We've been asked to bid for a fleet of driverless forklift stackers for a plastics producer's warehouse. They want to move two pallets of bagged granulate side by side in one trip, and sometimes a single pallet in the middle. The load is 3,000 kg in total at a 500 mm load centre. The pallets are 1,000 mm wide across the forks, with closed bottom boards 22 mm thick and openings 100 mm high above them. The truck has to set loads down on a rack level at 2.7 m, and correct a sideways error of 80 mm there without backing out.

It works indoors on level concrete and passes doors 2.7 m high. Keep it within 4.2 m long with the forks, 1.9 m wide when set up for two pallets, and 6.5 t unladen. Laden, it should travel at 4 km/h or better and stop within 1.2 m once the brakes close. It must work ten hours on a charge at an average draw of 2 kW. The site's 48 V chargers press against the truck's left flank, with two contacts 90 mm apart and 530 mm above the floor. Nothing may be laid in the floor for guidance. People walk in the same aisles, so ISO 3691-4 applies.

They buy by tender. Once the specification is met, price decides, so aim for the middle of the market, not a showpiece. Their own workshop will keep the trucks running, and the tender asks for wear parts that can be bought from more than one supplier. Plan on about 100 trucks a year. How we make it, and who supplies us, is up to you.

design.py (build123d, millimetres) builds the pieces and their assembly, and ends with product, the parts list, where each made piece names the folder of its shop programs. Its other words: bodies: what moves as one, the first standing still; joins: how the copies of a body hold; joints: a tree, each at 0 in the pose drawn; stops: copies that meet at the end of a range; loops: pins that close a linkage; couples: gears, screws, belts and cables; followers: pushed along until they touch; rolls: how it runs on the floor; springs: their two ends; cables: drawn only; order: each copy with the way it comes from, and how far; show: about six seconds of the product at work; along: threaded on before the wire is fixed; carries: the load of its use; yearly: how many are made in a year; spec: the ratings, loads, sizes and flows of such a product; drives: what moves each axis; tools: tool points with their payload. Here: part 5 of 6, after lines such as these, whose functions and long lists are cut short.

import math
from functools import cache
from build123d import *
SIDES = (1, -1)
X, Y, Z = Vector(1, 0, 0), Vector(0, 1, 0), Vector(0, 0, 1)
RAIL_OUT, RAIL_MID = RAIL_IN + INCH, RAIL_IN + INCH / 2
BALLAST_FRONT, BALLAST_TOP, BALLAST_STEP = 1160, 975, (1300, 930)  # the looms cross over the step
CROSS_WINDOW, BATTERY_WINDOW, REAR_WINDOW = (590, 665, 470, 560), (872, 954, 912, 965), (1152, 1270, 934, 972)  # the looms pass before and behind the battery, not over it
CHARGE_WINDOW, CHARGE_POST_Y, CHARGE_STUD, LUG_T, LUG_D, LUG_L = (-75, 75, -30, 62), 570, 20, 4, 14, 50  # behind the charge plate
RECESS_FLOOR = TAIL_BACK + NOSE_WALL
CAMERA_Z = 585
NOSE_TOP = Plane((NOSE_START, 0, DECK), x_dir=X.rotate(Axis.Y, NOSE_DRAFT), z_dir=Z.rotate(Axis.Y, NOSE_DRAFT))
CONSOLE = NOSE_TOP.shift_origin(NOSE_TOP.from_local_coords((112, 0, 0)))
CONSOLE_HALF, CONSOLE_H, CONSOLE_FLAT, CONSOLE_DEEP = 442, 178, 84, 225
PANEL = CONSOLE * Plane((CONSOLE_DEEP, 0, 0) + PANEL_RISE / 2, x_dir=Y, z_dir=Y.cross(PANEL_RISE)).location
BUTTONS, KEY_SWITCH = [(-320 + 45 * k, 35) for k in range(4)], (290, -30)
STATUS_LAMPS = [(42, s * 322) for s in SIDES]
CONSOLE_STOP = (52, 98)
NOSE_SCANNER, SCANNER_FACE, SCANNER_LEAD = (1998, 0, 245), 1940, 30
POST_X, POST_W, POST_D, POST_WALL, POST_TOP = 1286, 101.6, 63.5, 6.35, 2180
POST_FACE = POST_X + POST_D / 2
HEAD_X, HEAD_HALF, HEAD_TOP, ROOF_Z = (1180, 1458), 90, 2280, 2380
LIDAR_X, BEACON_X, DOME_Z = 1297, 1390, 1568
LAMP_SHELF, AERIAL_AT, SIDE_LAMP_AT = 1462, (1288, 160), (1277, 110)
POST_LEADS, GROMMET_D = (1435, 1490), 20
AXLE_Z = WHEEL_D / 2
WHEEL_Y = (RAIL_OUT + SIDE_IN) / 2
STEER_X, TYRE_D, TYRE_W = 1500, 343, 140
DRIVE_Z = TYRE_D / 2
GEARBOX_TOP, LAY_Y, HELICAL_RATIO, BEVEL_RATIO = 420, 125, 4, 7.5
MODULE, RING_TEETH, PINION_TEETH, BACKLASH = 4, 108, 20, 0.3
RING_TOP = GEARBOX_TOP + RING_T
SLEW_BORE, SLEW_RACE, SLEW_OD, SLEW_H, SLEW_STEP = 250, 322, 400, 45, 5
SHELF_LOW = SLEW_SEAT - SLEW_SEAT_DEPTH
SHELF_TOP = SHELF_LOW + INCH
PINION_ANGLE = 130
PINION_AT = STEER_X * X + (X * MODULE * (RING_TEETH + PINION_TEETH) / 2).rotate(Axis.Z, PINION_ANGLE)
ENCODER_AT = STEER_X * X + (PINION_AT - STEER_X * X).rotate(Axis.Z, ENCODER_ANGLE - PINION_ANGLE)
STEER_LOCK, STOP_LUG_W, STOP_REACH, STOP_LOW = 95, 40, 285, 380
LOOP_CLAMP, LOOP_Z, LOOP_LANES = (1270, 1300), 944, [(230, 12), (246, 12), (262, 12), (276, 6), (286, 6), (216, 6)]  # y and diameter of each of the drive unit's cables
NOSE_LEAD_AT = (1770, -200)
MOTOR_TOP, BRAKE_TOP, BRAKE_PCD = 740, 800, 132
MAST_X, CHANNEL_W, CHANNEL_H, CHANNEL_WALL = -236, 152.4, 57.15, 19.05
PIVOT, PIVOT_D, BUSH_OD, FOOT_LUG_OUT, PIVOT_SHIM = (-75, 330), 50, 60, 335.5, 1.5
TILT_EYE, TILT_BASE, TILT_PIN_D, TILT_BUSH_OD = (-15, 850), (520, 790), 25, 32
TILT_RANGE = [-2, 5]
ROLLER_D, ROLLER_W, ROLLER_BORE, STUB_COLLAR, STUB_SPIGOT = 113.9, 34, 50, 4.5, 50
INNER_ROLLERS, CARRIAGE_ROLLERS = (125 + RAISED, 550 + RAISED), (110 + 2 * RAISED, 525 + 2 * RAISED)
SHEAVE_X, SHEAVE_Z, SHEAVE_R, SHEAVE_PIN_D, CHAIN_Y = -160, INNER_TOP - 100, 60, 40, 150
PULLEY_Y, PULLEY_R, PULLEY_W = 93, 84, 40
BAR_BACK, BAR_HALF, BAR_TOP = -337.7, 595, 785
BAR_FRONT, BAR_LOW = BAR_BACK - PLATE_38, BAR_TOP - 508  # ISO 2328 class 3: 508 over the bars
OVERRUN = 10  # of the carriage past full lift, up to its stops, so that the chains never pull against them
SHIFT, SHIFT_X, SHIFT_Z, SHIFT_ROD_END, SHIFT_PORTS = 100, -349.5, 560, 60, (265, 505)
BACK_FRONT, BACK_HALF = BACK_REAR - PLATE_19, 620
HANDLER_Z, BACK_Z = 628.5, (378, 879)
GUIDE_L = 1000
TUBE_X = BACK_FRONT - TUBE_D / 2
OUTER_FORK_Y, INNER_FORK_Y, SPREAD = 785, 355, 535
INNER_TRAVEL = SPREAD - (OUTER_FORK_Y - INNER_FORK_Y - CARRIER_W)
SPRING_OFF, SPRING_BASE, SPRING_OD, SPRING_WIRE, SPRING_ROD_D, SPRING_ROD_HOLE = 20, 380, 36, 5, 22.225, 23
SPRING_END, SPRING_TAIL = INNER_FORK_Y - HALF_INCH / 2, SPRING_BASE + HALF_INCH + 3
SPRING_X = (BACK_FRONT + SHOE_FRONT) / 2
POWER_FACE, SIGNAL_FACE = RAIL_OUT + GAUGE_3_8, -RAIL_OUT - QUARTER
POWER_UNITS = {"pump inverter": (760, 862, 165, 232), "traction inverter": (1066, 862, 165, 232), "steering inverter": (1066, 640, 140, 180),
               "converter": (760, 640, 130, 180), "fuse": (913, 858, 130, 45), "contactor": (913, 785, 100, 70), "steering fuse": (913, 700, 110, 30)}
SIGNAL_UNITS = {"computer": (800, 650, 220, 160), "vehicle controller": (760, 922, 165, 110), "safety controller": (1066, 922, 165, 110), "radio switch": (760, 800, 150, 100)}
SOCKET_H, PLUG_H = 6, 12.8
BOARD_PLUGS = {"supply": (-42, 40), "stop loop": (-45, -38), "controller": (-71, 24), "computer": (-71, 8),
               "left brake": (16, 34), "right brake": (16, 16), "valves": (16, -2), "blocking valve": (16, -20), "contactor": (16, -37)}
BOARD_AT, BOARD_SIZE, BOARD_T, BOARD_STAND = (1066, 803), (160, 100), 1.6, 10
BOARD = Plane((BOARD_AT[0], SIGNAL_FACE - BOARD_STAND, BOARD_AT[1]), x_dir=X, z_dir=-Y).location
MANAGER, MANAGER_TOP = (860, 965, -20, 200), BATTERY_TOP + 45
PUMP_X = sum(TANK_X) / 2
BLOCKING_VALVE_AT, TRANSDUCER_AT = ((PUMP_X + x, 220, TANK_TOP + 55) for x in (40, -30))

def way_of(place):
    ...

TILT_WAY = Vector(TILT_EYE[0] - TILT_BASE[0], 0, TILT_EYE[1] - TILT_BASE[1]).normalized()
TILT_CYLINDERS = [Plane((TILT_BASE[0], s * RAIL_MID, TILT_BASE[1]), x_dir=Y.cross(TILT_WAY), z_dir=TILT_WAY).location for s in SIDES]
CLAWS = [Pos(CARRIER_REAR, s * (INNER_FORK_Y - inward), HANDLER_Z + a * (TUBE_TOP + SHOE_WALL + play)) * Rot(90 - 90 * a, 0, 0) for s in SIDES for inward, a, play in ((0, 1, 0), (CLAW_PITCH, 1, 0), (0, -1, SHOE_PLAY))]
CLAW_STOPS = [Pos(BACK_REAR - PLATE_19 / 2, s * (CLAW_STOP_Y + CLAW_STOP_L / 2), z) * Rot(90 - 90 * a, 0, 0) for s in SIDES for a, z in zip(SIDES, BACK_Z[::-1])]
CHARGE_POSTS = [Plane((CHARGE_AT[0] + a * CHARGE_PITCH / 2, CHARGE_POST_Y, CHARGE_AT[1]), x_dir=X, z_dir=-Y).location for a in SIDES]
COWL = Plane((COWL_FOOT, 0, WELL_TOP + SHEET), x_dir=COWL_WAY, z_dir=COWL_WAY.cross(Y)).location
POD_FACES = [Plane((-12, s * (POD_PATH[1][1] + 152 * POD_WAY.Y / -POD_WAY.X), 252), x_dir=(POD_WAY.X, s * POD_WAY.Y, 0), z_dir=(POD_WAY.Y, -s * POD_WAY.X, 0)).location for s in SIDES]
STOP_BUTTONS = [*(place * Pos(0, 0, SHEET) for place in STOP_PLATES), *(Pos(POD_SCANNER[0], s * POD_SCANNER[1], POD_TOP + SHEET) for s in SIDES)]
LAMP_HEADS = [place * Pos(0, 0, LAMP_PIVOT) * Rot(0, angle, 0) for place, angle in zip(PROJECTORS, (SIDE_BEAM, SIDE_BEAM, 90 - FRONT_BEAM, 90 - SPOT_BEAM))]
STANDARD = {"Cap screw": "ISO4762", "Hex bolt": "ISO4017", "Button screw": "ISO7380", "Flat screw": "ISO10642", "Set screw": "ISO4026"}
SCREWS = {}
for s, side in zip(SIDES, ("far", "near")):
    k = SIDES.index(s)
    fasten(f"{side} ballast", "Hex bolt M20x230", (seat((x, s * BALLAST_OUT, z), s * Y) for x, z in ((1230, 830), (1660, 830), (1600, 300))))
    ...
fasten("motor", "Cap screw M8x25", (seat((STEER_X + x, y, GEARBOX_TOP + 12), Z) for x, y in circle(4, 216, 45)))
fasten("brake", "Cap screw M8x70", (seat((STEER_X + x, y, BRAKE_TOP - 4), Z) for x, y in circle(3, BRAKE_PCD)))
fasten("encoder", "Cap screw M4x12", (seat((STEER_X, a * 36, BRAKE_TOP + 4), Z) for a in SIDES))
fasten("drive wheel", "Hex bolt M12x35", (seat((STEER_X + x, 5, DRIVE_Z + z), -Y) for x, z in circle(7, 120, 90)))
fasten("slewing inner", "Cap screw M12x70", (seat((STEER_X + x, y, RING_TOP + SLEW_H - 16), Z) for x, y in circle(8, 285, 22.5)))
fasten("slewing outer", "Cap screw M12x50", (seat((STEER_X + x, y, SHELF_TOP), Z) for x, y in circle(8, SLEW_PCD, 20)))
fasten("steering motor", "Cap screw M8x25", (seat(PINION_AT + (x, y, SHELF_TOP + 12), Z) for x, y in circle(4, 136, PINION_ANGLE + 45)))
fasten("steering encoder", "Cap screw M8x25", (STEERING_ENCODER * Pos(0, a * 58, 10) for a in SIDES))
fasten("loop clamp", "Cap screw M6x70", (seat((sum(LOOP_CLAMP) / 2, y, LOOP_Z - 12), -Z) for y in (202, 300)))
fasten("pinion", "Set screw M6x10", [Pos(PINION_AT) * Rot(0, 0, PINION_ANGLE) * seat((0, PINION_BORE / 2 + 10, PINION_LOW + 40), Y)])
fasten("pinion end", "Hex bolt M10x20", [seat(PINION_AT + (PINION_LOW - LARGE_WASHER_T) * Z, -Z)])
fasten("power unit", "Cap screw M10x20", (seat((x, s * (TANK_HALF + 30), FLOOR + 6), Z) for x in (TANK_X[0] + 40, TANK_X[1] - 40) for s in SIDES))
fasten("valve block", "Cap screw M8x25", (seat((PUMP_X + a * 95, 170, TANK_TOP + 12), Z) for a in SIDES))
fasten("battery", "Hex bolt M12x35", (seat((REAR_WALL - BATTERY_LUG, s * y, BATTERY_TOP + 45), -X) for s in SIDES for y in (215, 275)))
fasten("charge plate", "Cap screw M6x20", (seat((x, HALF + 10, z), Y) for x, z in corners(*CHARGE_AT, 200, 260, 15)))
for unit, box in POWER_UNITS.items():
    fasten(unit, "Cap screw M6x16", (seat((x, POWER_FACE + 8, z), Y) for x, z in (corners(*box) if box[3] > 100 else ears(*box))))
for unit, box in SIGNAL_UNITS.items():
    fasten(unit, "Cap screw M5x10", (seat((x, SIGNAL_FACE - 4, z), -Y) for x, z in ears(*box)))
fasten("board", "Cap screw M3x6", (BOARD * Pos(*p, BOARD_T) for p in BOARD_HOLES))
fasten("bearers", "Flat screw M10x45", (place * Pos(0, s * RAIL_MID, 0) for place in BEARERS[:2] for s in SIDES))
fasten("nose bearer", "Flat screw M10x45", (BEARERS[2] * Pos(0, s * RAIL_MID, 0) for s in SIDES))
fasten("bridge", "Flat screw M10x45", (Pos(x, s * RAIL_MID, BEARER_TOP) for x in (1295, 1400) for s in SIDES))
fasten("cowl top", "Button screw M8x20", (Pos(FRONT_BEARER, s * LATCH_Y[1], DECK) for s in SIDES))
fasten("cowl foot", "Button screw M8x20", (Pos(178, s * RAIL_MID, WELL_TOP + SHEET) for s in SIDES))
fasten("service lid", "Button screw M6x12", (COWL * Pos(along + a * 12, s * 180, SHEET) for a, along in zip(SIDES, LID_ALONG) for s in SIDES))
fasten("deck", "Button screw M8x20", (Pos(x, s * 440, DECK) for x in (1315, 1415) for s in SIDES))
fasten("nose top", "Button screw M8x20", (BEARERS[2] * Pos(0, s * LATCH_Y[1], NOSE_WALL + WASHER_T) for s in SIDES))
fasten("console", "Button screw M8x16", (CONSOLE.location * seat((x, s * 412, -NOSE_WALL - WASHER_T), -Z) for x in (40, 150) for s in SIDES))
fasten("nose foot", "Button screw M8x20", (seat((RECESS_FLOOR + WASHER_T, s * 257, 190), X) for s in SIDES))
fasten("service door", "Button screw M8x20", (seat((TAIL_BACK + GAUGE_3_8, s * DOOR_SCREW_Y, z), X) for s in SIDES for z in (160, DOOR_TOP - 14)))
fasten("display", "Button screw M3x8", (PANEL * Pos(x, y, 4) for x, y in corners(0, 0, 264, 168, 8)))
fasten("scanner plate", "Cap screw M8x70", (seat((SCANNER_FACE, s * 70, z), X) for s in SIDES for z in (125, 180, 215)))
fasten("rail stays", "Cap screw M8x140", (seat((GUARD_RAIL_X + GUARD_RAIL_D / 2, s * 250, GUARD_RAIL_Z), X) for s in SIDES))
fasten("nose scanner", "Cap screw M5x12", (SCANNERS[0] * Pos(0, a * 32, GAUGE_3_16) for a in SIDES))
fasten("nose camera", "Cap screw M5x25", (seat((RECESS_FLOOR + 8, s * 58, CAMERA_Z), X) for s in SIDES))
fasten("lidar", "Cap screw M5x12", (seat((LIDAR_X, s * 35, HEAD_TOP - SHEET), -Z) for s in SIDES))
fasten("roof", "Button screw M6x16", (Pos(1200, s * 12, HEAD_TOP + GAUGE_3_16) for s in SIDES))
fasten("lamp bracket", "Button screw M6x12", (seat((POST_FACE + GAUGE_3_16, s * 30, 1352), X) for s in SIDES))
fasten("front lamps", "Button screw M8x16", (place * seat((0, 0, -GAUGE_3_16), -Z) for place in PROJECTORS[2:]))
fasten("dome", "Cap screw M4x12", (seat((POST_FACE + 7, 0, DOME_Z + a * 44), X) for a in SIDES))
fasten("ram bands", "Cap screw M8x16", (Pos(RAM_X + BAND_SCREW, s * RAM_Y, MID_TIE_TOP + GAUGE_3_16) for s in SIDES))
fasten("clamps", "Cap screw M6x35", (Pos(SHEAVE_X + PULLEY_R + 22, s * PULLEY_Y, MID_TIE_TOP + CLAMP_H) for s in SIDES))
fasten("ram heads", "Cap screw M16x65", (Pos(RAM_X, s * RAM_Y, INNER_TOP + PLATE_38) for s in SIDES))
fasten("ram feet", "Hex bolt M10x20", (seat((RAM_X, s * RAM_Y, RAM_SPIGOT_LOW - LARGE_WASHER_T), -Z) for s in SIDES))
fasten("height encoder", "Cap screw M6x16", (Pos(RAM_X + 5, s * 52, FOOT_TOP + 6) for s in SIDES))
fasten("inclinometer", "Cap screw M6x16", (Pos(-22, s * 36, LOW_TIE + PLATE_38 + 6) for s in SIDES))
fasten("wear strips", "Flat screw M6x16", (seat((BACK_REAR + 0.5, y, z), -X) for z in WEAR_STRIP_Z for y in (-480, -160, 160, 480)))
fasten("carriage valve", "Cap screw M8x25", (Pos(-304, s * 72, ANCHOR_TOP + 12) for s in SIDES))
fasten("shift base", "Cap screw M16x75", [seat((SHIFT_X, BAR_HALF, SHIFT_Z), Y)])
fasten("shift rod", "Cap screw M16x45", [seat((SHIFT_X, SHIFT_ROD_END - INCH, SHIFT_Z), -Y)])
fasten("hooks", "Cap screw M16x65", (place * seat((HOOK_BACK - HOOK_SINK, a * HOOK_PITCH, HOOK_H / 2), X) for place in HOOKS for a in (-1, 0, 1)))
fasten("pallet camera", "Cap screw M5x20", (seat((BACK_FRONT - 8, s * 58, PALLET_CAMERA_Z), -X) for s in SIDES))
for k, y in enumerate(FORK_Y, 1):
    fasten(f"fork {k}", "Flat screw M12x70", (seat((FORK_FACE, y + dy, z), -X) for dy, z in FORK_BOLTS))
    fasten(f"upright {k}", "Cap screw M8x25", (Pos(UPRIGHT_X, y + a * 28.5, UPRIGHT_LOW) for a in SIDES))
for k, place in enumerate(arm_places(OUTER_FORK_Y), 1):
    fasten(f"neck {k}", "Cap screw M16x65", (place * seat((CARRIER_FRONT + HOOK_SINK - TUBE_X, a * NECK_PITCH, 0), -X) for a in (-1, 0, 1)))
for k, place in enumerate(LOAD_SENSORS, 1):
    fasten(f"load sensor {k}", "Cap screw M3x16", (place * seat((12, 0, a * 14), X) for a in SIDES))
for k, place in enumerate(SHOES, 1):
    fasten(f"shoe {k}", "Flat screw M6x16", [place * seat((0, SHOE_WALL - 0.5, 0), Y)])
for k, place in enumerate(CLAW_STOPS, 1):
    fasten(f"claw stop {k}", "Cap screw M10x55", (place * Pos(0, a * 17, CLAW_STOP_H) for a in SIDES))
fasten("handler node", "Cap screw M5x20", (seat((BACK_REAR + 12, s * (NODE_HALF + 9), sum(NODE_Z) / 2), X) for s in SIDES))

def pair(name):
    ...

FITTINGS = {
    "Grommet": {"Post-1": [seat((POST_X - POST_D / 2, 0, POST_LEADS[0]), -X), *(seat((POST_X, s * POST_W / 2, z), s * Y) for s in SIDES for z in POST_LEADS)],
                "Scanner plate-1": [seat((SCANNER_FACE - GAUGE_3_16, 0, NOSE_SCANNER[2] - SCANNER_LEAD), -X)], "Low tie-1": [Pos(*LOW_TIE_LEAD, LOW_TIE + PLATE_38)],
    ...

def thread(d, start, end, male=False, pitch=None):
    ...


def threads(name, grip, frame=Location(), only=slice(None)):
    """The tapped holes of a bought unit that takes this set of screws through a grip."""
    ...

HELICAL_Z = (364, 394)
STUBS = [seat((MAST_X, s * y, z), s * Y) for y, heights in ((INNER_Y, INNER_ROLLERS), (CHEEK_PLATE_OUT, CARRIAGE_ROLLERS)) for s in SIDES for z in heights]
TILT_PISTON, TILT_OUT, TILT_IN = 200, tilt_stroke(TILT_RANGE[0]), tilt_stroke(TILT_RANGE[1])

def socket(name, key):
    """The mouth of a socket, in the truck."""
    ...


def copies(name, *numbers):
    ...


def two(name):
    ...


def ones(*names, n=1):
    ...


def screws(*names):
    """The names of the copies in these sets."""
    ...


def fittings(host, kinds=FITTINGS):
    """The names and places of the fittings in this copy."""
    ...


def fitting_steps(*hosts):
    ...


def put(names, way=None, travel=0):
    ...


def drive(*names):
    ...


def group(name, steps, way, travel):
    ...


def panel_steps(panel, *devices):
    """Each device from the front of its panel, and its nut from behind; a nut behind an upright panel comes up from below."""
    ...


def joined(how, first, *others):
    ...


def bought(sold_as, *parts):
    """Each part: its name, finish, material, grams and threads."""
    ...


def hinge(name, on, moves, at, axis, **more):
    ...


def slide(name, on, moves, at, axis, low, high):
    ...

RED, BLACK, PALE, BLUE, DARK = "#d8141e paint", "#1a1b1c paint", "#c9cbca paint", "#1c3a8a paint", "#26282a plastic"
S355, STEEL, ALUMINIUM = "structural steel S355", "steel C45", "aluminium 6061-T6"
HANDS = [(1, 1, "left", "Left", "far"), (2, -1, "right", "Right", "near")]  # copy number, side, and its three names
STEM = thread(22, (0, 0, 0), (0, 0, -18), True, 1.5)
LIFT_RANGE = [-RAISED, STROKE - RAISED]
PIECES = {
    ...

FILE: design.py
    **bought("blue LED spot 24 V 10 W in a yoke", ("Blue spot yoke", BLACK, ALUMINIUM, 90, thread(8, (0, 0, 0), (0, 0, 13))), ("Blue spot", BLACK, ALUMINIUM, 320), ("Blue spot lens", "#2a3cff plastic", "PC", 30)),
    **bought("push button 22 mm, 24 V", ("Push button", "chrome", "stainless steel 304", 40, STEM)),
    **bought("key switch 22 mm, 24 V", ("Key switch", "chrome", "stainless steel 304", 70, STEM)),
    **bought("LED status lamp 24 V 2 W", ("Status lamp", "#5cf5a8 plastic", "PC", 60, STEM)),
    **bought("two-channel emergency stop button 22 mm", ("Stop button", "#e6c619 plastic", "PA6", 60, STEM), ("Stop button head", "#e01818 plastic", "PA6", 20)),
    **bought("LED beacon with sounder 24 V 3 W", ("Beacon", "#c01020 plastic", "PC", 120, STEM)),
    **bought("stub WLAN aerial 76 mm", ("Aerial", "#3c3e42 plastic", "ASA", 90, STEM)),
    **bought("panel nut M22 x 1.5", ("Panel nut", "zinc steel", "brass C360", 10, thread(22, (0, 0, 0), (0, 0, 6), pitch=1.5))),
    **bought("RGB LED light strip 24 V 4 W", ("Light strip", "#5cf5a8 plastic", "PC", 90)),
    **bought("10 inch touch panel 24 V 10 W", ("Display", "#4a4c50 plastic", "PC-ABS", 1000), ("Display screen", "#d5d8e2 plastic", "PC", 50)),
    **bought("LiFePO4 battery 51.2 V 460 Ah in a steel case, with BMS, protection and thermistors", ("Battery", "#4a4e52 paint", S355, 400000)),
    **bought("hydraulic power unit 48 V 7.5 kW, 8 cc gear pump, 30 l tank, relief valve 20 MPa", ("Oil tank", BLACK, S355, 45000, *threads("valve block", 12)), ("Pump motor", "aluminium", ALUMINIUM, 38000)),
    **bought("proportional valve block 24 V, four sections, with normally closed blocking valve, 16 MPa lift relief and hand lowering valve, 20 MPa",
             ("Valve block", "zinc steel", STEEL, 11500, thread(14, TRANSDUCER_AT, Vector(TRANSDUCER_AT) - 16 * Y, pitch=1.5))),
    **bought("two-channel pressure transducer 25 MPa, M14 x 1.5, 24 V", ("Pressure transducer", "stainless steel", "stainless steel 304", 120, thread(14, (0, 0, 0), (0, 0, -12), True, 1.5))),
    **bought("charging contact plate 48 V 200 A with insulated M10 studs", ("Charge plate", "#2f9a48 plastic", "PA6-GF30 V0", 1100),
             ("Charge contact", "copper", "copper", 330, thread(10, (0, 0, 0), (0, 0, CHARGE_STUD), True))),
    **bought("tubular cable lug 50 mm2, M10", ("Cable lug", "copper", "copper", 45)),
    "Terminal washer": {"bought": "ISO7089 M10"},
    "Terminal nut": {"bought": "ISO4032 M10"},
    **bought("AC pump inverter 48 V 350 A with safe torque off", ("Pump inverter", DARK, ALUMINIUM, 4100)),
    **bought("AC traction inverter 48 V 450 A with safe torque off, brake output, and pre-charge from its key input", ("Traction inverter", DARK, ALUMINIUM, 4100)),
    **bought("servo drive 48 V 40 A with safe torque off", ("Steering inverter", DARK, ALUMINIUM, 1500)),
    **bought("DC/DC converter 48 V to 24 V 600 W", ("Converter", "aluminium", ALUMINIUM, 1600)),
    **bought("covered fuse holder with ANL fuse 80 V 400 A", ("Fuse", DARK, "PBT-GF30 V0", 250)),
    **bought("covered fuse holder with MIDI fuse 58 V 50 A", ("Steering fuse", DARK, "PBT-GF30 V0", 70)),
    **bought("main contactor 48 V 400 A with mirror contact, coil 24 V 12 W", ("Contactor", DARK, "PBT-GF30 V0", 700)),
    **bought("fanless navigation computer 24 V 45 W", ("Computer", "aluminium", ALUMINIUM, 2200)),
    **bought("vehicle controller 24 V with isolated valve outputs, CAN", ("Vehicle controller", DARK, ALUMINIUM, 900)),
    **bought("two-channel safety controller 24 V", ("Safety controller", "#e6c619 plastic", "PC V0", 600)),
    **bought("PoE Ethernet switch with WLAN client 24 V, 60 W with its ports", ("Radio switch", "#2d4f7c paint", ALUMINIUM, 600)),
    **bought("hexagon spacer M3 x 10, male and female", ("Board spacer", "brass", "brass C360", 2, thread(3, (0, 0, 0), (0, 0, -7)), thread(3, (0, 0, -BOARD_STAND), (0, 0, -BOARD_STAND - 6), True))),
    **{kind: {"bought": f"{STANDARD[kind.split(' M')[0]]} M{kind.split(' M')[1]}", "finish": "zinc steel"} for kind, _ in SCREWS.values()},
}


def fork_with(k):
    return [*ones("Fork", "Tip sensor", "Upright foot", "Upright", "Load sensor", n=k), *screws(f"fork {k}", f"upright {k}", f"load sensor {k}")]


BODIES = {
    "frame": ones("Floor plate"),
    "steering": [*ones("Gearbox case", "Ring gear", "Slewing inner ring", "Traction stator", "Brake body", "Traction encoder"), *screws("motor", "brake", "encoder", "slewing inner")],
    "drive wheel": [*ones("Gearbox output", "Drive wheel rim", "Drive wheel tyre"), *screws("drive wheel")],
    "layshaft": ones("Gearbox layshaft"),
    "rotor": ones("Traction rotor", "Gearbox input", "Brake disc"),
    "pinion": [*ones("Steering pinion", "Steering shaft", "Pinion key", "Pinion washer"), *screws("pinion", "pinion end")],
    "encoder pinion": ones("Encoder pinion"),
    "outer mast": [*ones("Top tie", "Middle tie", "Low tie", "Foot plate", "Height encoder", "Inclinometer", "Hose clamp", "Cable clamp"), *copies("Anchor nut", 1, 2, 3, 4), *copies("Tilt bush", 3, 4), *copies("Grease nipple", 9, 10),
                   *screws("ram bands", "ram feet", "height encoder", "inclinometer", "clamps", *pair("lubricator")), *fittings("Low tie-1"),
                   *(c for name in ("Outer channel", "Lubricator", "Tie stay", "Tilt lug", "Foot lug", "Pivot bush", "Lift barrel", "Ram band", "Band foot", "Ram washer", "Chain anchor") for c in two(name))],
    "inner mast": [*ones("Mast head", "Wire eye", "Inner tie"), *copies("Keeper plate", 5, 6), *copies("Grease nipple", 11, 12), *screws("ram heads", *pair("sheave keeper")),
                   *(c for name in ("Inner channel", "Head knee", "Sheave pin", "Sheave inner ring", "Lift rod") for c in two(name)),
                   *(c for name in ("Sheave bracket", "Roller stub", "Roller inner ring", "Pad shim", "Side pad") for c in copies(name, 1, 2, 3, 4))],
    "carriage": [*ones("Upper carriage bar", "Bar stiffener", "Lower carriage bar", "Anchor plate", "Carriage valve", "Shift barrel"), *two("Carriage end"), *two("Roller plate"), *two("Carriage stop"), *two("Wear strip"),
                 *copies("Chain anchor", 3, 4), *copies("Grease nipple", 13, 14), *(c for name in ("Roller stub", "Roller inner ring", "Pad shim", "Side pad", "Anchor nut") for c in copies(name, 5, 6, 7, 8)),
                 *screws("wear strips", "carriage valve", "shift base")],
    "handler": [*ones("Back plate", "Lower hook", "Shift lug", "Shift rod", "Handler node"), "Camera-2", *copies("Grease nipple", 3, 4), *fittings("Loom ear-1"), *fittings("Loom ear-2"),
                *(c for name in ("Hook", "Hook pad", "End post", "Fork switch", "Spring seat", "Loom ear", "Spread barrel", "Return spring") for c in two(name)),
                *(c for name in ("Guide tube", "Tail tube", "Tube plug", "Liner", "Claw stop") for c in copies(name, 1, 2, 3, 4)), *copies("Guide shim", *range(1, 13)),
                *screws("hooks", "shift rod", "pallet camera", "handler node", *(f"claw stop {k}" for k in range(1, 5)), *(name for kind in ("spread foot", "hook pad", "end post", "fork switch") for name in pair(kind)))],
}
JOINTS = [
    hinge("steer", "frame", "steering", (STEER_X, 0, RING_TOP + SLEW_H / 2), Z, range=[-STEER_LOCK, STEER_LOCK]),
    hinge("traction", "steering", "drive wheel", (STEER_X, 0, DRIVE_Z), Y),
    hinge("layshaft", "steering", "layshaft", (STEER_X, LAY_Y, HELICAL_Z[0]), Z),
    hinge("traction rotor", "steering", "rotor", (STEER_X, 0, GEARBOX_TOP), Z),
    hinge("steering pinion", "frame", "pinion", PINION_AT + SHELF_LOW * Z, Z),
    hinge("encoder pinion", "frame", "encoder pinion", ENCODER_AT + SHELF_TOP * Z, Z),
    hinge("tilt", "frame", "outer mast", (PIVOT[0], 0, PIVOT[1]), Y, range=TILT_RANGE),
    slide("lift", "outer mast", "inner mast", (MAST_X, 0, INNER_ROLLERS[1]), Z, *LIFT_RANGE),
    slide("carriage", "inner mast", "carriage", (MAST_X, 0, CARRIAGE_ROLLERS[1]), Z, LIFT_RANGE[0], LIFT_RANGE[1] + OVERRUN),
    slide("side shift", "carriage", "handler", (BAR_FRONT, 0, BAR_TOP), Y, -SHIFT, SHIFT),
]
# Steel joins are MIG fillet welds, made in jigs, and plate over 30 thick is warmed to 120 C first. The foot lugs are welded on a mandrel through both seats,
# and so are each rail, its wheel spacer and the side plate; shims take up what the welding leaves between the mast and the rails, beside the wheels, under the side pads and round the liners.
# The head knees and the inner tie are welded right through from both faces, and dressed flush beside the rollers' track.
JOINS = [
    *joined("weld", "Floor plate-1", *two("Rail"), *two("Well wall"), *ones("Left side plate", "Right side plate", "Front wall", "Rear wall")),
    *joined("weld", "Drive shelf-1", "Rear wall-1", "Tail plate-1", *two("Steering stop")), *joined("press", "Drive shelf-1", *two("Dowel")),
    *joined("press", "Charge plate-1", *two("Charge contact")),  # the contacts come moulded into their plate
    ["Display-1", "Display screen-1", "glue"],
    *joined("press", "Traction rotor-1", "Gearbox input-1", "Brake disc-1"),  # both sit on splines, and the disc floats on its own
    *joined("weld", "Middle tie-1", *two("Tie stay")), *joined("weld", "Top tie-1", *two("Tie stay")),
    *joined("weld", "Mast head-1", *copies("Sheave bracket", 1, 2, 3, 4)),
    *joined("weld", "Anchor plate-1", "Lower carriage bar-1", *two("Roller plate")),
    ["Upper carriage bar-1", "Bar stiffener-1", "weld"],
    *joined("weld", "Back plate-1", "Shift lug-1", *copies("Guide tube", 1, 2, 3, 4), *copies("Tail tube", 1, 2, 3, 4), *two("Spring seat"), *two("Loom ear")),
    *joined("weld", "Scanner plate-1", "Scanner lid-1", "Scanner hood-1", *copies("Scanner sleeve", *range(1, 7))), *joined("weld", "Guard rail-1", *two("Rail stay")), ["Scanner hood-1", "Scanner lid-1", "weld"],
    *joined("weld", "Post-1", "Post bridge-1", "Head floor-1"), *joined("weld", "Head hood-1", *two("Head side")), *joined("weld", "Console-1", *two("Console end")),
    *([host, name, how] for kind, how in (("Grommet", "press"), ("Weld nut", "weld")) for host in FITTINGS[kind] for name in fittings(host, [kind])),
    *(join for n in range(1, 9) for join in joined("press", f"Roller stub-{n}", *ones("Roller inner ring", "Side pad", n=n))),
    *(join for n in range(1, 5) for join in ([f"Upright-{n}", f"Upright foot-{n}", "weld"], *joined("weld", f"Guide tube-{n}", *ones("Tail tube", "Tube plug", n=n)), [f"Fork-{n}", f"Tip sensor-{n}", "glue"])),
]
STOPS = [{"joint": joint, "at": at, "between": between} for joint, ends, between in (("lift", LIFT_RANGE, ["Lift rod-1", "Lift barrel-1"]), ("side shift", (-SHIFT, SHIFT), ["Shift rod-1", "Shift barrel-1"])) for at in ends]
STOPS += [{"joint": "steer", "at": s * STEER_LOCK, "between": ["Gearbox case-1", f"Steering stop-{n}"]} for n, s, *_ in HANDS]
STOPS += [{"joint": "carriage", "at": LIFT_RANGE[1] + OVERRUN, "between": ["Carriage stop-1", "Sheave bracket-2"]}]
COUPLES = [
    {"follows": "layshaft", "drive": "traction", "ratio": BEVEL_RATIO, "between": ["Gearbox layshaft-1", "Gearbox output-1"], "unit": True},
    {"follows": "traction rotor", "drive": "layshaft", "ratio": -HELICAL_RATIO, "between": ["Gearbox input-1", "Gearbox layshaft-1"], "unit": True},
    {"follows": "steering pinion", "drive": "steer", "ratio": -RING_TEETH / PINION_TEETH, "between": ["Steering pinion-1", "Ring gear-1"]},
    {"follows": "encoder pinion", "drive": "steer", "ratio": -RING_TEETH / PINION_TEETH, "between": ["Encoder pinion-1", "Ring gear-1"]},
    {"follows": "carriage", "drive": "lift", "ratio": 1, "cable": True},  # by two leaf chains
]
LOOPS, FOLLOWERS, SPRINGS = [], [], []
# Traction: 6 kW at 2500 rpm is 23 N m, x 30 x 0.92. Steering: 1.9 N m x 70 x 5.4 x 0.85; scrubbing the tyre at a standstill takes about 770, for seconds.
# Brakes: 900 N m in each load wheel and 16 on the motor give 10.7 kN, 13% of the laden weight: 0.7 m from 1.3 m/s, and it parks on 10%. With the load raised it creeps at 0.3 m/s.
# Cylinders: rated at 16 MPa and peak at the relief valve's 20; the lift has 15 and a relief of its own at 16, and is cut off at 110% of the rated load. The pump gives 22 l/min.
# The side shift overcomes 22 kN of friction at the rated load, on greased bronze pads and strips; arms and claws run dry on acetal.
# Tilt and lift have two cylinders each, of which one is named, and a cylinder's "brake" is its load-holding valve
DRIVES = [
    {"joint": "traction", "by": ones("Traction stator", "Traction rotor"), "rated": 630, "peak": 1700, "speed": 500, "brake": True},
    {"joint": "steer", "by": ones("Steering motor", "Steering shaft"), "rated": 610, "peak": 1500, "speed": 47},
    {"joint": "tilt", "by": ones("Tilt barrel", "Tilt rod"), "rated": 48000, "peak": 60000, "speed": 2, "brake": True},
    {"joint": "lift", "by": ones("Lift barrel", "Lift rod"), "rated": 84800, "peak": 90400, "speed": 65, "brake": True},
    {"joint": "side shift", "by": ones("Shift barrel", "Shift rod"), "rated": 30100, "peak": 37700, "speed": 50, "brake": True},
]
for n, place in enumerate(STUBS, 1):
    BODIES[f"roller {n}"] = [f"Mast roller-{n}"]
    JOINTS.append(hinge(f"roller {n}", "inner mast" if n <= 4 else "carriage", f"roller {n}", (place * Pos(0, 0, STUB_COLLAR + ROLLER_W / 2)).position, Y))
for n, s, hand, Hand, side in HANDS:
    twins, claws = (2 * n - 1, 2 * n), (3 * n - 2, 3 * n - 1, 3 * n)
    BODIES |= {
        f"{hand} wheel": [*ones("Load wheel hub", "Load wheel tyre", "Wheel brake disc", n=n), *copies("Wheel bearing outer", *twins)],
        f"{hand} tilt barrel": [*ones("Tilt barrel", "Clevis pin", n=n), f"Grease nipple-{n + 4}", *screws(f"{side} base pin")],
        f"{hand} tilt rod": [f"Tilt rod-{n}", f"Clevis pin-{n + 2}", f"Grease nipple-{n + 6}", *screws(f"{side} eye pin")],
        f"{hand} sheave": [f"Chain sheave-{n}"],
        f"{hand} pulley": [f"Hose pulley-{n}"],
        f"{hand} outer fork": [f"{Hand} carrier-1", *copies("Arm", *twins), *copies("Arm neck", *twins), *ones("Spread lug", "Spread rod", n=n), *fork_with(n), *screws(f"{side} spread rod", *(f"neck {k}" for k in twins))],
        f"{hand} inner fork": [*ones("Inner carrier", "Spring lug", "Spring rod", "Stop washer", n=n), *copies("Claw", *claws), *copies("Shoe", *claws), *fork_with(n + 2), f"Load sensor-{n + 4}",
                               *screws(f"{side} spring rod", f"{side} spring base", f"load sensor {n + 4}", *(f"shoe {k}" for k in claws))],
    }
    JOINTS += [
        hinge(f"{hand} wheel", "frame", f"{hand} wheel", (0, s * WHEEL_Y, AXLE_Z), Y, holds_by=ones("Wheel brake", "Wheel brake disc", n=n)),
        hinge(f"{hand} tilt barrel", "frame", f"{hand} tilt barrel", TILT_CYLINDERS[n - 1].position, Y, range=[-3, 3]),
        slide(f"{hand} tilt rod", f"{hand} tilt barrel", f"{hand} tilt rod", (TILT_CYLINDERS[n - 1] * Pos(0, 0, TILT_PISTON)).position, TILT_WAY, TILT_IN, TILT_OUT),
        hinge(f"{hand} sheave", "inner mast", f"{hand} sheave", (SHEAVE_X, s * CHAIN_Y, SHEAVE_Z), Y),
        hinge(f"{hand} pulley", "inner mast", f"{hand} pulley", (SHEAVE_X, s * PULLEY_Y, SHEAVE_Z), Y),
        slide(f"{hand} spread", "handler", f"{hand} outer fork", (TUBE_X, s * BACK_HALF, HANDLER_Z), -s * Y, 0, SPREAD),
        slide(f"{hand} inner fork", "handler", f"{hand} inner fork", (TUBE_X, s * INNER_FORK_Y, HANDLER_Z), -s * Y, 0, INNER_TRAVEL),
    ]
    JOINS += [
        *joined("weld", f"Rail-{n}", *ones("Well wall", "Pivot block", "Wheel spacer", n=n), *ones("Front wall", "Rear wall", "Drive shelf", "Tail plate")),
        [f"Pivot block-{n}", f"Pivot cheek-{n}", "weld"], [f"Ram band-{n}", f"Band foot-{n}", "weld"], [f"Rail-{n}", f"Tilt bush-{n}", "press"], [f"Tilt lug-{n}", f"Tilt bush-{n + 2}", "press"],
        *joined("weld", f"{Hand} side plate-1", f"Well wall-{n}", *copies("Cheek block", 3 * n - 2, 3 * n - 1, 3 * n)),
        *joined("press", f"Load wheel hub-{n}", *copies("Wheel bearing outer", *twins), f"Wheel brake disc-{n}"),  # the disc floats on splines
        *joined("weld", f"Outer channel-{n}", "Top tie-1", "Middle tie-1", f"Tilt lug-{n}", f"Foot lug-{n}"),
        [f"Tilt lug-{n}", "Low tie-1", "weld"], [f"Foot lug-{n}", "Foot plate-1", "weld"], [f"Foot lug-{n}", f"Pivot bush-{n}", "press"],
        *joined("weld", f"Inner channel-{n}", "Mast head-1", "Inner tie-1", *copies("Roller stub", *twins)),
        *joined("weld", f"Head knee-{n}", f"Inner channel-{n}", f"Sheave bracket-{2 * n}", "Mast head-1"),
        *joined("weld", f"Roller plate-{n}", "Upper carriage bar-1", "Bar stiffener-1", "Lower carriage bar-1", f"Carriage stop-{n}", *copies("Roller stub", 2 * n + 3, 2 * n + 4)),
        *joined("weld", f"Carriage end-{n}", "Upper carriage bar-1", "Bar stiffener-1", "Lower carriage bar-1"),
        [f"{Hand} carrier-1", f"Spread lug-{n}", "weld"],
        *joined("weld", f"Inner carrier-{n}", f"Spring lug-{n}", *copies("Claw", *claws)),
        [f"Console end-{n}", f"Console foot-{n}", "weld"], *joined("weld", f"{Hand} cheek-1", f"{Hand} cheek rim-1", f"Pod lug-{n}"),
        *joined("weld", f"{Hand} pod wall-1", f"Pod sill-{n}", f"Pod lid-{n}", f"Pod shelf-{n}"),
    ]
    STOPS += [{"joint": f"{hand} spread", "at": at, "between": ones("Spread rod", "Spread barrel", n=n)} for at in (0, SPREAD)]
    STOPS += [{"joint": f"{hand} inner fork", "at": at, "between": between} for at, between in ((0, [f"Claw-{claws[0]}", f"Claw stop-{twins[0]}"]), (INNER_TRAVEL, [f"Claw-{claws[2]}", "Back plate-1"]))]
    SPRINGS.append({"copy": f"Return spring-{n}", "from": ["handler", [SPRING_X, -s * SPRING_BASE, HANDLER_Z - s * SPRING_OFF]], "to": [f"{hand} inner fork", [SPRING_X, s * SPRING_END, HANDLER_Z - s * SPRING_OFF]]})
    LOOPS.append({"between": [f"{hand} tilt rod", "outer mast"], "at": [TILT_EYE[0], s * RAIL_MID, TILT_EYE[1]], "axis": list(Y)})
    FOLLOWERS.append({"joint": f"{hand} inner fork", "between": [f"Inner carrier-{n}", f"{Hand} carrier-1"], "toward": -1})
    DRIVES.append({"joint": f"{hand} spread", "by": ones("Spread barrel", "Spread rod", n=n), "rated": 12200, "peak": 15300, "speed": 100, "brake": True})


def each_side(steps):
    """The steps of the left side, then those of the right."""
    return [step for hand in HANDS for step in steps(*hand)]


def frame_steps():
    def inner_side(n, s, hand, Hand, side):
        return [put(ones("Pivot block", "Tilt bush", n=n), -s * Y, 40), put(f"Pivot cheek-{n}", -s * Y, 20), put(f"Wheel spacer-{n}", s * Y, 20)]

    return [put("Floor plate-1"), put(two("Rail"), Z, 50), *each_side(inner_side), put(ones("Front wall", "Rear wall"), Z, 950), put(two("Well wall"), Z, 600), put("Drive shelf-1", X, 750),
            put(two("Steering stop"), -Z, 20), put("Tail plate-1", X, 100),
            *each_side(lambda n, s, hand, Hand, side: [put(f"{Hand} side plate-1", s * Y, 50), put(copies("Cheek block", 3 * n - 2, 3 * n - 1, 3 * n), s * Y, 20)])]

def drive_unit_steps():
    return [put(ones("Gearbox case", "Gearbox input", "Gearbox layshaft", "Gearbox output")), put(ones("Drive wheel rim", "Drive wheel tyre"), -Y, 260), *drive("drive wheel"), put("Ring gear-1", Z, 45),
            put(ones("Slewing inner ring", "Slewing outer ring"), Z, 30), *drive("slewing inner"), put(ones("Traction stator", "Traction rotor"), Z, 130), *drive("motor"),
            put(ones("Brake body", "Brake disc"), Z, 100), *drive("brake"), put("Traction encoder-1", Z, 30), *drive("encoder")]


def steering_motor_steps():
    return [put(ones("Steering motor", "Steering shaft")), put("Pinion key-1", X.rotate(Axis.Z, PINION_ANGLE), 30), put("Steering pinion-1", -Z, 70), put("Pinion washer-1", -Z, 10), *drive("pinion end"),
            put(screws("pinion"), way_of(SCREWS["pinion"][1][0]), 60)]


def charge_plate_steps():
    return [put(["Charge plate-1", *two("Charge contact")]), *(put(two(name), -Y, 25) for name in ("Cable lug", "Terminal washer", "Terminal nut"))]


def unit_steps(units, way):
    return [step for name in units for step in (put(f"{name.capitalize()}-1", way, 20), *drive(name))]


def anchor_steps(n):
    return [put(f"Chain anchor-{n}"), put(f"Anchor nut-{2 * n - 1}", -Z, 130)], [put(f"Anchor nut-{2 * n}", -Z, 80)]


def anchors(*numbers):
    return [step for n in numbers for step in (*group(f"anchor {n}", anchor_steps(n)[0], Z, 110), *anchor_steps(n)[1])]


def shoe_steps(k):
    return [put(f"Shoe-{k}", way_of(CLAWS[k - 1]) * -1, 40), *drive(f"shoe {k}")]


def handler_steps():
    def spring(n, s, hand, Hand, side):
        return [*group(f"{hand} spring rod", [put(f"Spring rod-{n}"), put(f"Stop washer-{n}", -s * Y, 10), *drive(f"{side} spring base")], -s * Y, 800), put(f"Return spring-{n}", s * Y, 800)]

    def inner_carrier(n, s, hand, Hand, side):
        claws = (3 * n - 2, 3 * n - 1, 3 * n)
        welded = [put(f"Inner carrier-{n}"), put([*copies("Claw", *claws), f"Spring lug-{n}"], X, 20), *(step for k in claws for step in shoe_steps(k)), *sensor_steps(n + 4)]
        stops = [step for k in (2 * n - 1, 2 * n) for step in (put(f"Claw stop-{k}", way_of(CLAW_STOPS[k - 1]), 20), *drive(f"claw stop {k}"))]
        return [*group(f"{hand} inner carrier", welded, s * Y, 480), *drive(f"{side} spring rod"), *stops, put(f"End post-{n}", s * Y, 20), *drive(f"{side} end post")]

    def outer_carrier(n, s, hand, Hand, side):
        arms = [step for k in (2 * n - 1, 2 * n) for step in (put(f"Arm neck-{k}", X, 20), put(f"Arm-{k}", X, 20), *drive(f"neck {k}"))]
        return [*group(f"{hand} outer carrier", [put(f"{Hand} carrier-1"), put(f"Spread lug-{n}", X, 20), *arms], s * Y, 720), *drive(f"{side} spread rod")]

    def tubes(n, s, *_):
        return [put(copies(name, 2 * n - 1, 2 * n), way, 20) for name, way in (("Guide tube", -X), ("Tube plug", -s * Y), ("Tail tube", -s * Y))]

    def liners(n, s, *_):
        return [put(copies("Liner", 2 * n - 1, 2 * n), s * Y, GUIDE_L), put(copies("Guide shim", *range(6 * n - 5, 6 * n + 1)), s * Y, GUIDE_L)]

    return [put("Back plate-1"), put(two("Spring seat"), -X, 20), *each_side(tubes), put(["Shift lug-1", *two("Loom ear")], X, 20), *fitting_steps(*two("Loom ear")), *each_side(liners),
            put("Camera-2", -X, 70), *drive("pallet camera"), put("Handler node-1", X, 20), *drive("handler node"),
            *each_side(lambda n, s, hand, Hand, side: [put(ones("Spread barrel", "Spread rod", n=n), -X, 100), *drive(f"{side} spread foot")]),
            *each_side(spring), *each_side(inner_carrier), *each_side(outer_carrier)]


def roller_steps(first):
    return [step for n in range(first, first + 4) for parts in (["Roller stub"], ["Roller inner ring", "Mast roller"], ["Pad shim"], ["Side pad"]) for step in [put(ones(*parts, n=n), way_of(STUBS[n - 1]), 45)]]


def carriage_steps():
    def hook(n, s, hand, Hand, side):
        return group(f"{hand} hook", [put(f"Hook-{n}"), put(f"Hook pad-{n}", -Z, 40), *drive(f"{side} hook pad"), put(f"Grease nipple-{n + 2}", Z, 10)], Z, 60)

    return [put("Lower carriage bar-1"), put(two("Carriage end"), Z, 20), put("Upper carriage bar-1", Z, 20), put("Bar stiffener-1", X, 20), put(two("Roller plate"), X, 70), put("Anchor plate-1", X, 170),
            *each_side(lambda n, s, *_: [put(f"Carriage stop-{n}", -s * Y, 20)]), *roller_steps(5), put(two("Wear strip"), -X, 20), *drive("wear strips"), put(copies("Grease nipple", 13, 14), X, 10),
            *anchors(3, 4), put("Carriage valve-1", X, 150), *drive("carriage valve"),
            put(ones("Shift barrel", "Shift rod"), -X, 70), *drive("shift base"), *group("handler", handler_steps(), -X, 80), *each_side(hook), put("Lower hook-1", -Z, 60), *drive("hooks", "shift rod"),
            put(two("Fork switch"), X, 20), *drive(*pair("fork switch"))]


def inner_mast_steps():
    def sheave(n, s, hand, Hand, side):
        return [put([*ones("Sheave inner ring", "Chain sheave", n=n)], X, 200), put(f"Hose pulley-{n}", X, 200), put(f"Sheave pin-{n}", -s * Y, 130.5), put(f"Keeper plate-{n + 4}", X, 60), *drive(f"{side} sheave keeper")]

    return [put("Mast head-1"), put(copies("Sheave bracket", 1, 2, 3, 4), -Z, 20), put(two("Inner channel"), -Z, 20), put(["Inner tie-1", *two("Head knee")], X, 40), put("Wire eye-1", -Z, 20), *roller_steps(1),
            *each_side(lambda n, s, *_: [put(f"Grease nipple-{n + 10}", s * Y, 10)]), *each_side(sheave), *group("carriage", carriage_steps(), -Z, 700)]


def mast_steps():
    def outer_side(n, s, hand, Hand, side):
        return [put([f"Pivot bush-{n}", f"Tilt bush-{n + 2}", f"Lubricator-{n}", f"Grease nipple-{n + 8}"], s * Y, 60), *drive(f"{side} lubricator")]

    def ram(n, s, *_):
        banded = [put(ones("Lift barrel", "Lift rod", n=n)), *group(f"ram band {n}", [put(f"Ram band-{n}"), put(f"Band foot-{n}", X, 20)], Z, 480)]
        return [{"group": f"ram {n}", "steps": banded}, {"put": [f"@ram {n}"], "path": [[0, 0, 40], [-300, -s * 20, 0]]}]

    return [put("Middle tie-1"), put(two("Outer channel"), -X, 180), put(two("Tie stay"), Z, 20), put("Top tie-1", Z, 60), put(two("Foot lug"), X, 20), put("Foot plate-1", X, 160),
            *each_side(lambda n, s, *_: [put(f"Tilt lug-{n}", s * Y, 40)]), put("Low tie-1", X, 100), *each_side(outer_side), *anchors(1, 2),
            put(ones("Height encoder", "Inclinometer", "Hose clamp", "Cable clamp"), X, 120), *drive("height encoder", "inclinometer", "clamps"), *fitting_steps("Low tie-1"),
            *each_side(ram), put(two("Ram washer"), -Z, 10), *drive("ram feet", "ram bands"),
            *group("inner mast", inner_mast_steps(), Z, 2100), *drive("ram heads")]


def clevis_pin_steps(k, s):
    return group(f"clevis pin {k}", [put(f"Clevis pin-{k}"), put(f"Grease nipple-{k + 4}", -s * Y, 10)], s * Y, 90)


def mast_pin_steps(n, s, hand, Hand, side):
    return [put(f"Pivot shim-{n}", -Z, 300), *group(f"{hand} pivot pin", [put(f"Pivot pin-{n}"), put(f"Grease nipple-{n}", -s * Y, 10)], s * Y, 120),
            {"put": [f"Keeper plate-{n + 2}"], "path": [[12, 0, 0], [0, s * 40, 0], [0, 0, -400]]}, *drive(f"{side} pivot keeper"), *clevis_pin_steps(n + 2, s), *drive(f"{side} eye pin")]


def wheel_steps(n, s, hand, Hand, side):
    first, second = 2 * n - 1, 2 * n
    wheel = [put(ones("Load wheel hub", "Load wheel tyre", n=n)), put(ones("Wheel bearing inner", "Wheel bearing outer", n=first), Y, 40), put(f"Bearing spacer-{n}", -Y, 160),
             put(ones("Wheel bearing inner", "Wheel bearing outer", n=second), -Y, 40), put(ones("Wheel brake", "Wheel brake disc", n=n), s * Y, 100)]
    return [*group(f"{hand} wheel", wheel, -Z, 470), *drive(f"{side} wheel brake"), put(f"Axle shim-{n}", -Z, 200), put(f"Axle-{n}", s * Y, 290), put(f"Keeper plate-{n}", X, 40), *drive(f"{side} axle keeper")]


def sensor_steps(k):
    return [put(f"Load sensor-{k}", way_of(SCREWS[f"load sensor {k}"][1][0]), 20), *drive(f"load sensor {k}")]


def fork_steps(k):
    upright = [put(f"Upright foot-{k}"), put(f"Upright-{k}", Z, 20), *sensor_steps(k)]
    return [*group(f"fork {k}", [put(f"Fork-{k}"), put(f"Tip sensor-{k}", -X, 45)], -X, 30), *drive(f"fork {k}"), *group(f"upright {k}", upright, Z, 30), *drive(f"upright {k}")]


def cover_steps(n, s, hand, Hand, side):
    pod = [put(f"{Hand} pod wall-1"), *fitting_steps(f"{Hand} pod wall-1"), put(f"Pod sill-{n}", -Z, 30), put(f"Pod shelf-{n}", Z, 130), put(f"Pod lid-{n}", Z, 20), put(ones("Scanner body", "Scanner optics", n=n + 1), -Z, 150), *drive(f"{side} scanner"),
           *panel_steps(f"{side} pod", ones("Stop button", "Stop button head", n=n + 2)), put(f"Pod cover-{n}", way_of(POD_FACES[n - 1]), 20), *drive(f"{side} pod cover")]
    return [*group(f"{hand} guard", [put(f"{Hand} wheel guard-1"), *fitting_steps(f"{Hand} wheel guard-1")], s * Y, 320), *drive(f"{side} guard"),
            *group(f"{hand} cheek", [put(f"{Hand} cheek-1"), *fitting_steps(f"{Hand} cheek-1"), put(f"{Hand} cheek rim-1", -s * Y, 60), put(f"Pod lug-{n}", s * Y, 20)], s * Y, 100), *drive(f"{side} rim", f"{side} cheek"),
            *group(f"{hand} pod", pod, s * Y, 120), *drive(f"{side} pod back", f"{side} pod front", f"{side} pod lid"),
            put(f"{Hand} band-1", Z, 550), *drive(f"{side} band"), put(f"Light strip-{n}", s * Y, 20), *drive(f"{side} strip")]


def nose_steps():
    up = NOSE_TOP.z_dir
    console = [put("Console-1"), *each_side(lambda n, s, *_: [put(f"Console end-{n}", s * Y, 20), put(f"Console foot-{n}", -up, 30)]), put(ones("Display", "Display screen"), way_of(PANEL), 45), *drive("display"),
               *each_side(lambda n, s, hand, Hand, side: [put(f"Stop plate-{n}", s * Y, 20), *drive(f"{side} stop plate")]),
               *panel_steps("console", *copies("Push button", 1, 2, 3, 4), "Key switch-1", *two("Status lamp"), *(ones("Stop button", "Stop button head", n=n) for n in (1, 2)))]
    bumper = [put("Scanner plate-1"), put(copies("Scanner sleeve", *range(1, 7)), -X, 20), put("Scanner hood-1", X, 20), put("Scanner lid-1", Z, 20),
              *fitting_steps("Scanner plate-1"), put(ones("Scanner body", "Scanner optics"), -Z, 170), *drive("nose scanner")]
    rail = [put("Guard rail-1"), put(two("Rail stay"), -X, 20)]
    return [*group("nose", [put("Nose shell-1"), *group("console", console, up, 30), put(copies("Shell washer", 3, 4, 5, 6), -up, 10), *drive("console")], X, 550),
            put(two("Shell washer"), up, 10), *drive("nose top"), put(copies("Shell washer", 7, 8), X, 90), *drive("nose foot"), put("Camera-1", X, 90), *drive("nose camera"),
            put("Service door-1", X, 100), *drive("service door"), *group("nose scanner", bumper, X, 100), *drive("scanner plate"), *group("guard rail", rail, X, 1450), *drive(*pair("guard rail"), "rail stays")]


def post_steps():
    head = [put("Head hood-1"), *fitting_steps("Head hood-1"), *each_side(lambda n, s, *_: [put(f"Head side-{n}", s * Y, 20)]), put("Lidar-1", Z, 20), *drive("lidar"), *panel_steps("head", "Beacon-1"), put("Lidar roof-1", Z, 110), *drive("roof")]
    lamps = [put("Lamp bracket-1"), *each_side(lambda n, s, hand, Hand, side: [put(ones("Projector yoke", "Line projector", "Projector lens", n=n), -Z, 30), *drive(f"{side} projector")]),
             put(ones("Projector yoke", "Line projector", "Projector lens", n=3), X, 30), put(ones("Blue spot yoke", "Blue spot", "Blue spot lens"), X, 30), *drive("front lamps")]
    lamps[1:1] = panel_steps("lamp bracket", *two("Aerial"))
    return [*group("head", head, Z, 30), *drive(*pair("head")), *group("lamps", lamps, X, 110), *drive("lamp bracket"), *fitting_steps("Post-1"), put(ones("Dome camera", "Dome lens"), X, 20), *drive("dome", *pair("post"))]


ORDER = [
    *frame_steps(), *fitting_steps(*two("Well wall")), put(two("Inner ballast"), Z, 900), put(two("Outer ballast"), Z, 900), *drive(*pair("ballast")),
    put("Battery-1", Z, 950), *drive("battery"), *group("drive unit", drive_unit_steps(), -Z, 800), put(two("Dowel"), Z, 45), *drive("slewing outer"),
    *group("steering motor", steering_motor_steps(), Z, 120), *drive("steering motor"),
    put(ones("Steering encoder", "Encoder pinion"), Z, 110), *drive("steering encoder"),
    *group("power unit", [put(ones("Oil tank", "Pump motor")), put("Valve block-1", Y, 130), *drive("valve block"), put("Pressure transducer-1", Y, 20)], Z, 950), *drive("power unit"),
    *group("power plate", [put("Power plate-1"), *unit_steps(POWER_UNITS, Y)], Z, 850), *drive("far electric plate"),
    *group("signal plate", [put("Signal plate-1"), *unit_steps(SIGNAL_UNITS, -Y), put(copies("Board spacer", *range(1, 7)), -Y, 10), put("Stop board-1", -Y, 20), *drive("board")], Z, 850), *drive("near electric plate"),
    *group("charge plate", charge_plate_steps(), Y, 70), *drive("charge plate"), put([*two("Bearer"), "Hatch bearer-1"], Z, 30), *drive("bearers", "nose bearer"),
    *group("post", [put("Post bridge-1"), put("Post-1", Z, 50), put("Head floor-1", Z, 20), put("Loop clamp-1", -Z, 20), *drive("loop clamp")], Z, 90), *drive("bridge"),
    *group("cowl", [put("Cowl-1"), *fitting_steps("Cowl-1"), put("Service lid-1", way_of(COWL), 20), *drive("service lid")], Z - X, 200), *drive("cowl top", "cowl foot"),
    *each_side(lambda n, s, hand, Hand, side: [put(ones("Tilt barrel", "Tilt rod", n=n), TILT_WAY, 300), *clevis_pin_steps(n, s), *drive(f"{side} base pin")]),
    *group("mast", mast_steps(), -X, 400), *each_side(mast_pin_steps), *each_side(wheel_steps), *(step for k in range(1, 5) for step in fork_steps(k)),
    *each_side(cover_steps), put("Deck-1", X, 200), *drive("deck"), {"put": ["Battery hatch-1"], "path": [[0, 0, 30], [-100, 0, 0]]}, put(copies("Hatch latch", 1, 2, 3, 4), Z, 25), *nose_steps(), *post_steps(),
]


# ---------------------------------------------------------------- cables, hoses and chains

RUBBER, PLUS, PHASE, SIGNAL = "black rubber", "#c0281e rubber", "#e07818 rubber", "#3a3d40 rubber"
HOSE_LEGS, HOSE_LOOP = (-302, -238), 800  # the handler's hoses stand in a loop that bends with the side shift, and rises past the mast head
# For each unit that takes cables from the drive bay: their level in the rail's rear window, and their first lane in the side bay
LANES = {"safety controller": (944, -490), "radio switch": (954, -520), "vehicle controller": (964, -550)}
BALLAST_CLEAR = BALLAST_FRONT - 10


def route(d, finish, *stops):
    """A cable through corner points, bent to 3.2 diameters; a name among them is the body that carries the points after it."""
    body, marks = "frame", []
    for stop in stops:
        if isinstance(stop, str):
            body = stop
        else:
            marks.append((body, Vector(stop)))
    ways = [(b - a).normalized() for (_, a), (_, b) in zip(marks, marks[1:])]
    through = [(*marks[0], ways[0])]
    for (body, corner), before, after in zip(marks[1:-1], ways, ways[1:]):
        cut = 3.2 * d * math.tan(math.radians(before.get_angle(after)) / 2)
        through += [(body, corner - before * cut, before), (body, corner + after * cut, after)] if cut > 0.5 else [(body, corner, after)]
    return {"d": d, "finish": finish, "through": [[body, list(point), list(way)] for body, point, way in (*through, (*marks[-1], ways[-1]))]}


def slack(d, finish, first, second, between=()):
    """Two routes, and the free length that joins them."""
    return {"d": d, "finish": finish, "through": [*route(d, finish, *first)["through"], *between, *route(d, finish, *second)["through"]]}


def run(start, *moves):
    """Corner points from start; each move sets one or more of x, y and z."""
    points = [Vector(start)]
    for move in moves:
        point = Vector(*(move.get(axis, value) for axis, value in zip("xyz", points[-1])))
        points += [point] * (point != points[-1])
    return points


def to(**move):
    return move


def onward(points, *moves):
    return [*points[:-1], *run(points[-1], *moves)]


def land(end, points):
    """Ends a run, which has come into a side bay, at a socket."""
    return onward(points, to(x=end.X, z=end.Z), to(y=end.Y))


def link(d, finish, start, end, lane):
    """From one unit's face to another's, by way of a lane in the side bay."""
    return route(d, finish, *land(socket(*end), run(socket(*start), to(y=lane))))


def plug(name):
    return (BOARD * Pos(*BOARD_PLUGS[name], BOARD_T + PLUG_H)).position


def home(unit, k, points):
    """Carries a run on from the drive bay, through the right rail's rear window, to socket k of a unit."""
    level, lane = LANES[unit]
    return land(socket(unit, k), onward(points, to(z=level), to(x=REAR_WINDOW[0] + 42 + 8 * k, y=-290), to(y=lane - 4 * k), to(x=BALLAST_CLEAR)))


def ahead(end, slot, points):
    """Carries a run on across the truck, between the power unit and the battery, to a socket in the right bay."""
    x, z = CROSS_WINDOW[0] + 14 + 10 * (slot % 6), CROSS_WINDOW[2] + 20 + 22 * (slot // 6)
    return land(end, onward(points, to(x=x, z=z), to(y=-500 - 6 * slot)))


def over_wheel(d, finish, y, radius, back, front):
    """A chain, hose or cable that rises at the back of the mast, passes over a wheel of the inner stage and comes down to the carriage."""
    turn = [["inner mast", [SHEAVE_X + radius * math.cos(a), y, SHEAVE_Z + radius * math.sin(a)], [-math.sin(a), 0, math.cos(a)]] for a in (k * math.pi / 6 for k in range(7))]
    return slack(d, finish, back, front, turn)


def from_battery(x, level, lane):
    """Up from the battery's plug and out through the left rail."""
    return run((x, 60 if level > 940 else 180, MANAGER_TOP), to(z=level), to(y=lane))


def power_cables():
    cables = [route(d, finish, *land(socket(unit, key), from_battery(*way))) for d, finish, unit, key, *way in (
        (14, PLUS, "fuse", "in", 925, 950, 500), (14, RUBBER, "traction inverter", "B-", 890, 950, 520), (5, PLUS, "converter", "in+", 918, 926, 470), (5, RUBBER, "converter", "in-", 925, 926, 476),
        (5, PLUS, "traction inverter", "key", 932, 926, 482), (6, SIGNAL, "pump inverter", "CAN out", 939, 926, 488))]
    for a, finish, post in zip(SIDES, (RUBBER, PLUS), CHARGE_POSTS):
        lug = (post * Pos(0, LUG_L, LUG_D / 2)).position
        cables.append(route(14, finish, *onward(from_battery(895 + 9 * a, 926, 540), to(z=830), to(x=lug.X, y=lug.Y, z=lug.Z + 70), to(z=lug.Z))))
    cables += [link(14, PLUS, ("fuse", "out"), ("contactor", "in"), 500), link(14, PLUS, ("contactor", "out"), ("pump inverter", "B+"), 520),
               link(14, PLUS, ("pump inverter", "link+"), ("traction inverter", "B+"), 560), link(14, RUBBER, ("pump inverter", "B-"), ("traction inverter", "link-"), 560),
               link(7, PLUS, ("traction inverter", "aux+"), ("steering fuse", "in"), 495), link(7, PLUS, ("steering fuse", "out"), ("steering inverter", "B+"), 462),
               link(7, RUBBER, ("traction inverter", "aux-"), ("steering inverter", "B-"), 505),
               link(6, SIGNAL, ("steering inverter", "CAN out"), ("traction inverter", "CAN in"), 475), link(6, SIGNAL, ("traction inverter", "CAN out"), ("pump inverter", "CAN in"), 510)]
    for k, phase in enumerate("UVW"):
        cables.append(route(12, PHASE, *run(socket("pump inverter", phase), to(y=492 + 14 * k), to(x=PUMP_X + 4 + 16 * k, z=545), to(y=115))))
    return cables


def drive_unit_cables():
    """From the loop clamp to the motor they hang free for half a metre, and swing with the steering."""
    out = lambda unit, key, lane, x, z=LOOP_Z: run(socket(unit, key), to(y=lane), to(x=BALLAST_CLEAR, z=z), to(x=x))
    clamped = [onward(out("traction inverter", key, lane, x), to(y=y), to(x=LOOP_CLAMP[1]))
               for (y, _), (key, lane, x) in zip(LOOP_LANES, (("U", 500, 1195), ("V", 515, 1210), ("W", 530, 1225), ("brake", 543, 1238), ("encoder", 551, 1246)))]
    clamped.append(home("safety controller", 0, run((LOOP_CLAMP[1], LOOP_LANES[5][0], LOOP_Z), to(x=1240)))[::-1])
    ends = [*((STEER_X + 26 * a, -105, MOTOR_TOP - 10) for a in (-1, 0, 1)), (STEER_X, -60, BRAKE_TOP - 4), *((STEER_X + 12 * a, 0, BRAKE_TOP + 36) for a in SIDES)]
    return [*(slack(d, PHASE if d > 6 else SIGNAL, points, ["steering", (*end[:2], BRAKE_TOP + 50), end]) for (_, d), points, end in zip(LOOP_LANES, clamped, ends)),
            route(10, PHASE, *onward(out("steering inverter", "motor", 562, 1258, 950), to(y=318), to(z=880), to(x=PINION_AT.X, y=PINION_AT.Y), to(z=SHELF_TOP + 295)))]


def control_cables():
    def edge(unit, along_x=0, along_z=0):
        x, z, w, h = SIGNAL_UNITS[unit]
        return x + along_x * (w / 2 - 19) if along_x else z + along_z * (h / 2 - 2)

    y = SIGNAL_FACE - 28
    crossing = ((10, "converter", "out", plug("supply")), (5, "contactor", "coil", plug("contactor")), (6, "steering inverter", "CAN in", socket("safety controller", 5)))
    return [
        *(route(d, SIGNAL, *land(end, run(socket(unit, key), to(y=578 - 4 * k), to(x=REAR_WINDOW[0] + 12 + 9 * k, z=960), to(y=-484)))) for k, (d, unit, key, end) in enumerate(crossing)),
        route(6, SIGNAL, *run(plug("stop loop"), to(y=y - 30), to(z=edge("safety controller", along_z=-1)))),
        route(6, SIGNAL, *run(plug("controller"), to(y=y - 45), to(x=880, z=900), to(y=y), to(x=edge("vehicle controller", 1)))),
        route(6, SIGNAL, *run(plug("valves"), to(y=y - 60), to(x=880, z=882), to(y=y), to(x=edge("vehicle controller", 1)))),
        route(6, SIGNAL, *run(plug("computer"), to(y=y - 20), to(x=870), to(z=edge("computer", along_z=1)))),
        route(6, SIGNAL, (edge("safety controller", -1), y, 950), (edge("vehicle controller", 1), y, 950)),
        route(6, SIGNAL, (770, y, edge("radio switch", along_z=-1)), (770, y, edge("computer", along_z=1))),
        route(6, SIGNAL, *run((edge("vehicle controller", -1), y, 900), to(x=670), to(z=650), to(x=edge("computer", -1)))),
    ]


def nose_cables():
    on_console = lambda *points: [(CONSOLE.location * Pos(p)).position for p in points]
    behind = lambda place, *depths: [(place * Pos(0, 0, -depth)).position for depth in depths]
    down = lambda unit, k, points: home(unit, k, onward(points, to(z=LANES[unit][0]), to(y=NOSE_LEAD_AT[1] - 20 - 8 * k)))
    cables = [route(6, SIGNAL, *home("safety controller", 1, run(Vector(NOSE_SCANNER) - (50, 0, SCANNER_LEAD), to(x=NOSE_LEAD_AT[0]), to(y=NOSE_LEAD_AT[1])))),
              route(6, SIGNAL, *home("radio switch", 0, run((RECESS_FLOOR, 0, CAMERA_Z), to(x=NOSE_LEAD_AT[0]), to(y=NOSE_LEAD_AT[1] - 12)))),
              route(6, SIGNAL, *home("safety controller", 4, run(ENCODER_AT + (SHELF_TOP + 70) * Z))),
              route(6, SIGNAL, *down("radio switch", 1, [*behind(PANEL * Pos(-20, 0), 34, 70), *on_console((60, -20, 45))]))]
    for k, (place, y, x) in enumerate(((STOP_BUTTONS[0], 20, 56), (STOP_BUTTONS[1], -60, 62)), 2):
        cables.append(route(5, SIGNAL, *down("safety controller", k, [*behind(place, 40, 60), *on_console((x, y, CONSOLE_STOP[1]))])))
    # The key wakes the battery manager; buttons and lamps go to the touch panel's inputs and outputs.
    key = onward([*behind(PANEL * Pos(KEY_SWITCH), 40, 62), *on_console((65, 24, 70))], to(z=968), to(y=-270), to(x=1188), to(y=566))
    cables.append(route(4, SIGNAL, *key, *from_battery(946, 926, 566)[::-1]))
    for k, place in enumerate([*(PANEL * Pos(p) for p in BUTTONS), *(CONSOLE.location * Pos(*p, CONSOLE_H) for p in STATUS_LAMPS)]):
        start = behind(place, 40, 56 + 2 * k)
        cables.append(route(3, SIGNAL, *start, *behind(PANEL * Pos(math.copysign(95 - 9 * k, start[0].Y), 50 - 14 * k), 52 + 4 * k, 34)))
    return cables


def post_cables():
    def down(unit, k, x, y, *points):
        return route(5, SIGNAL, *home(unit, k, onward(points, to(x=x, y=y))))

    def lamp(k, depth):
        return [(LAMP_HEADS[k] * Pos(0, 0, -along)).position for along in (20, depth)]

    cables = [route(6, SIGNAL, *home("radio switch", 2, [(LIDAR_X - 6, 0, HEAD_TOP)])),
              down("radio switch", 3, POST_FACE - 17, 0, (POST_FACE, 0, DOME_Z)),
              down("vehicle controller", 0, POST_X - 3, 14, (BEACON_X, 0, HEAD_TOP - 40), (BEACON_X, 0, POST_TOP + 35))]
    for k, s in enumerate(SIDES):
        aerial = (AERIAL_AT[0] - 9.5, s * AERIAL_AT[1], POST_LEADS[0])
        cables += [down("radio switch", 4 + k, POST_X - 14, s * 5, *run(aerial, to(x=POST_X - 55), to(y=s * 5))),
                   down("vehicle controller", 1 + k, POST_X, s * 30, *lamp(k, 48)),
                   down("vehicle controller", 3 + k, POST_X, s * 22, *onward(lamp(2 + k, 36), to(x=POST_FACE + 14, z=POST_LEADS[1]), to(x=POST_X)))]
    return cables
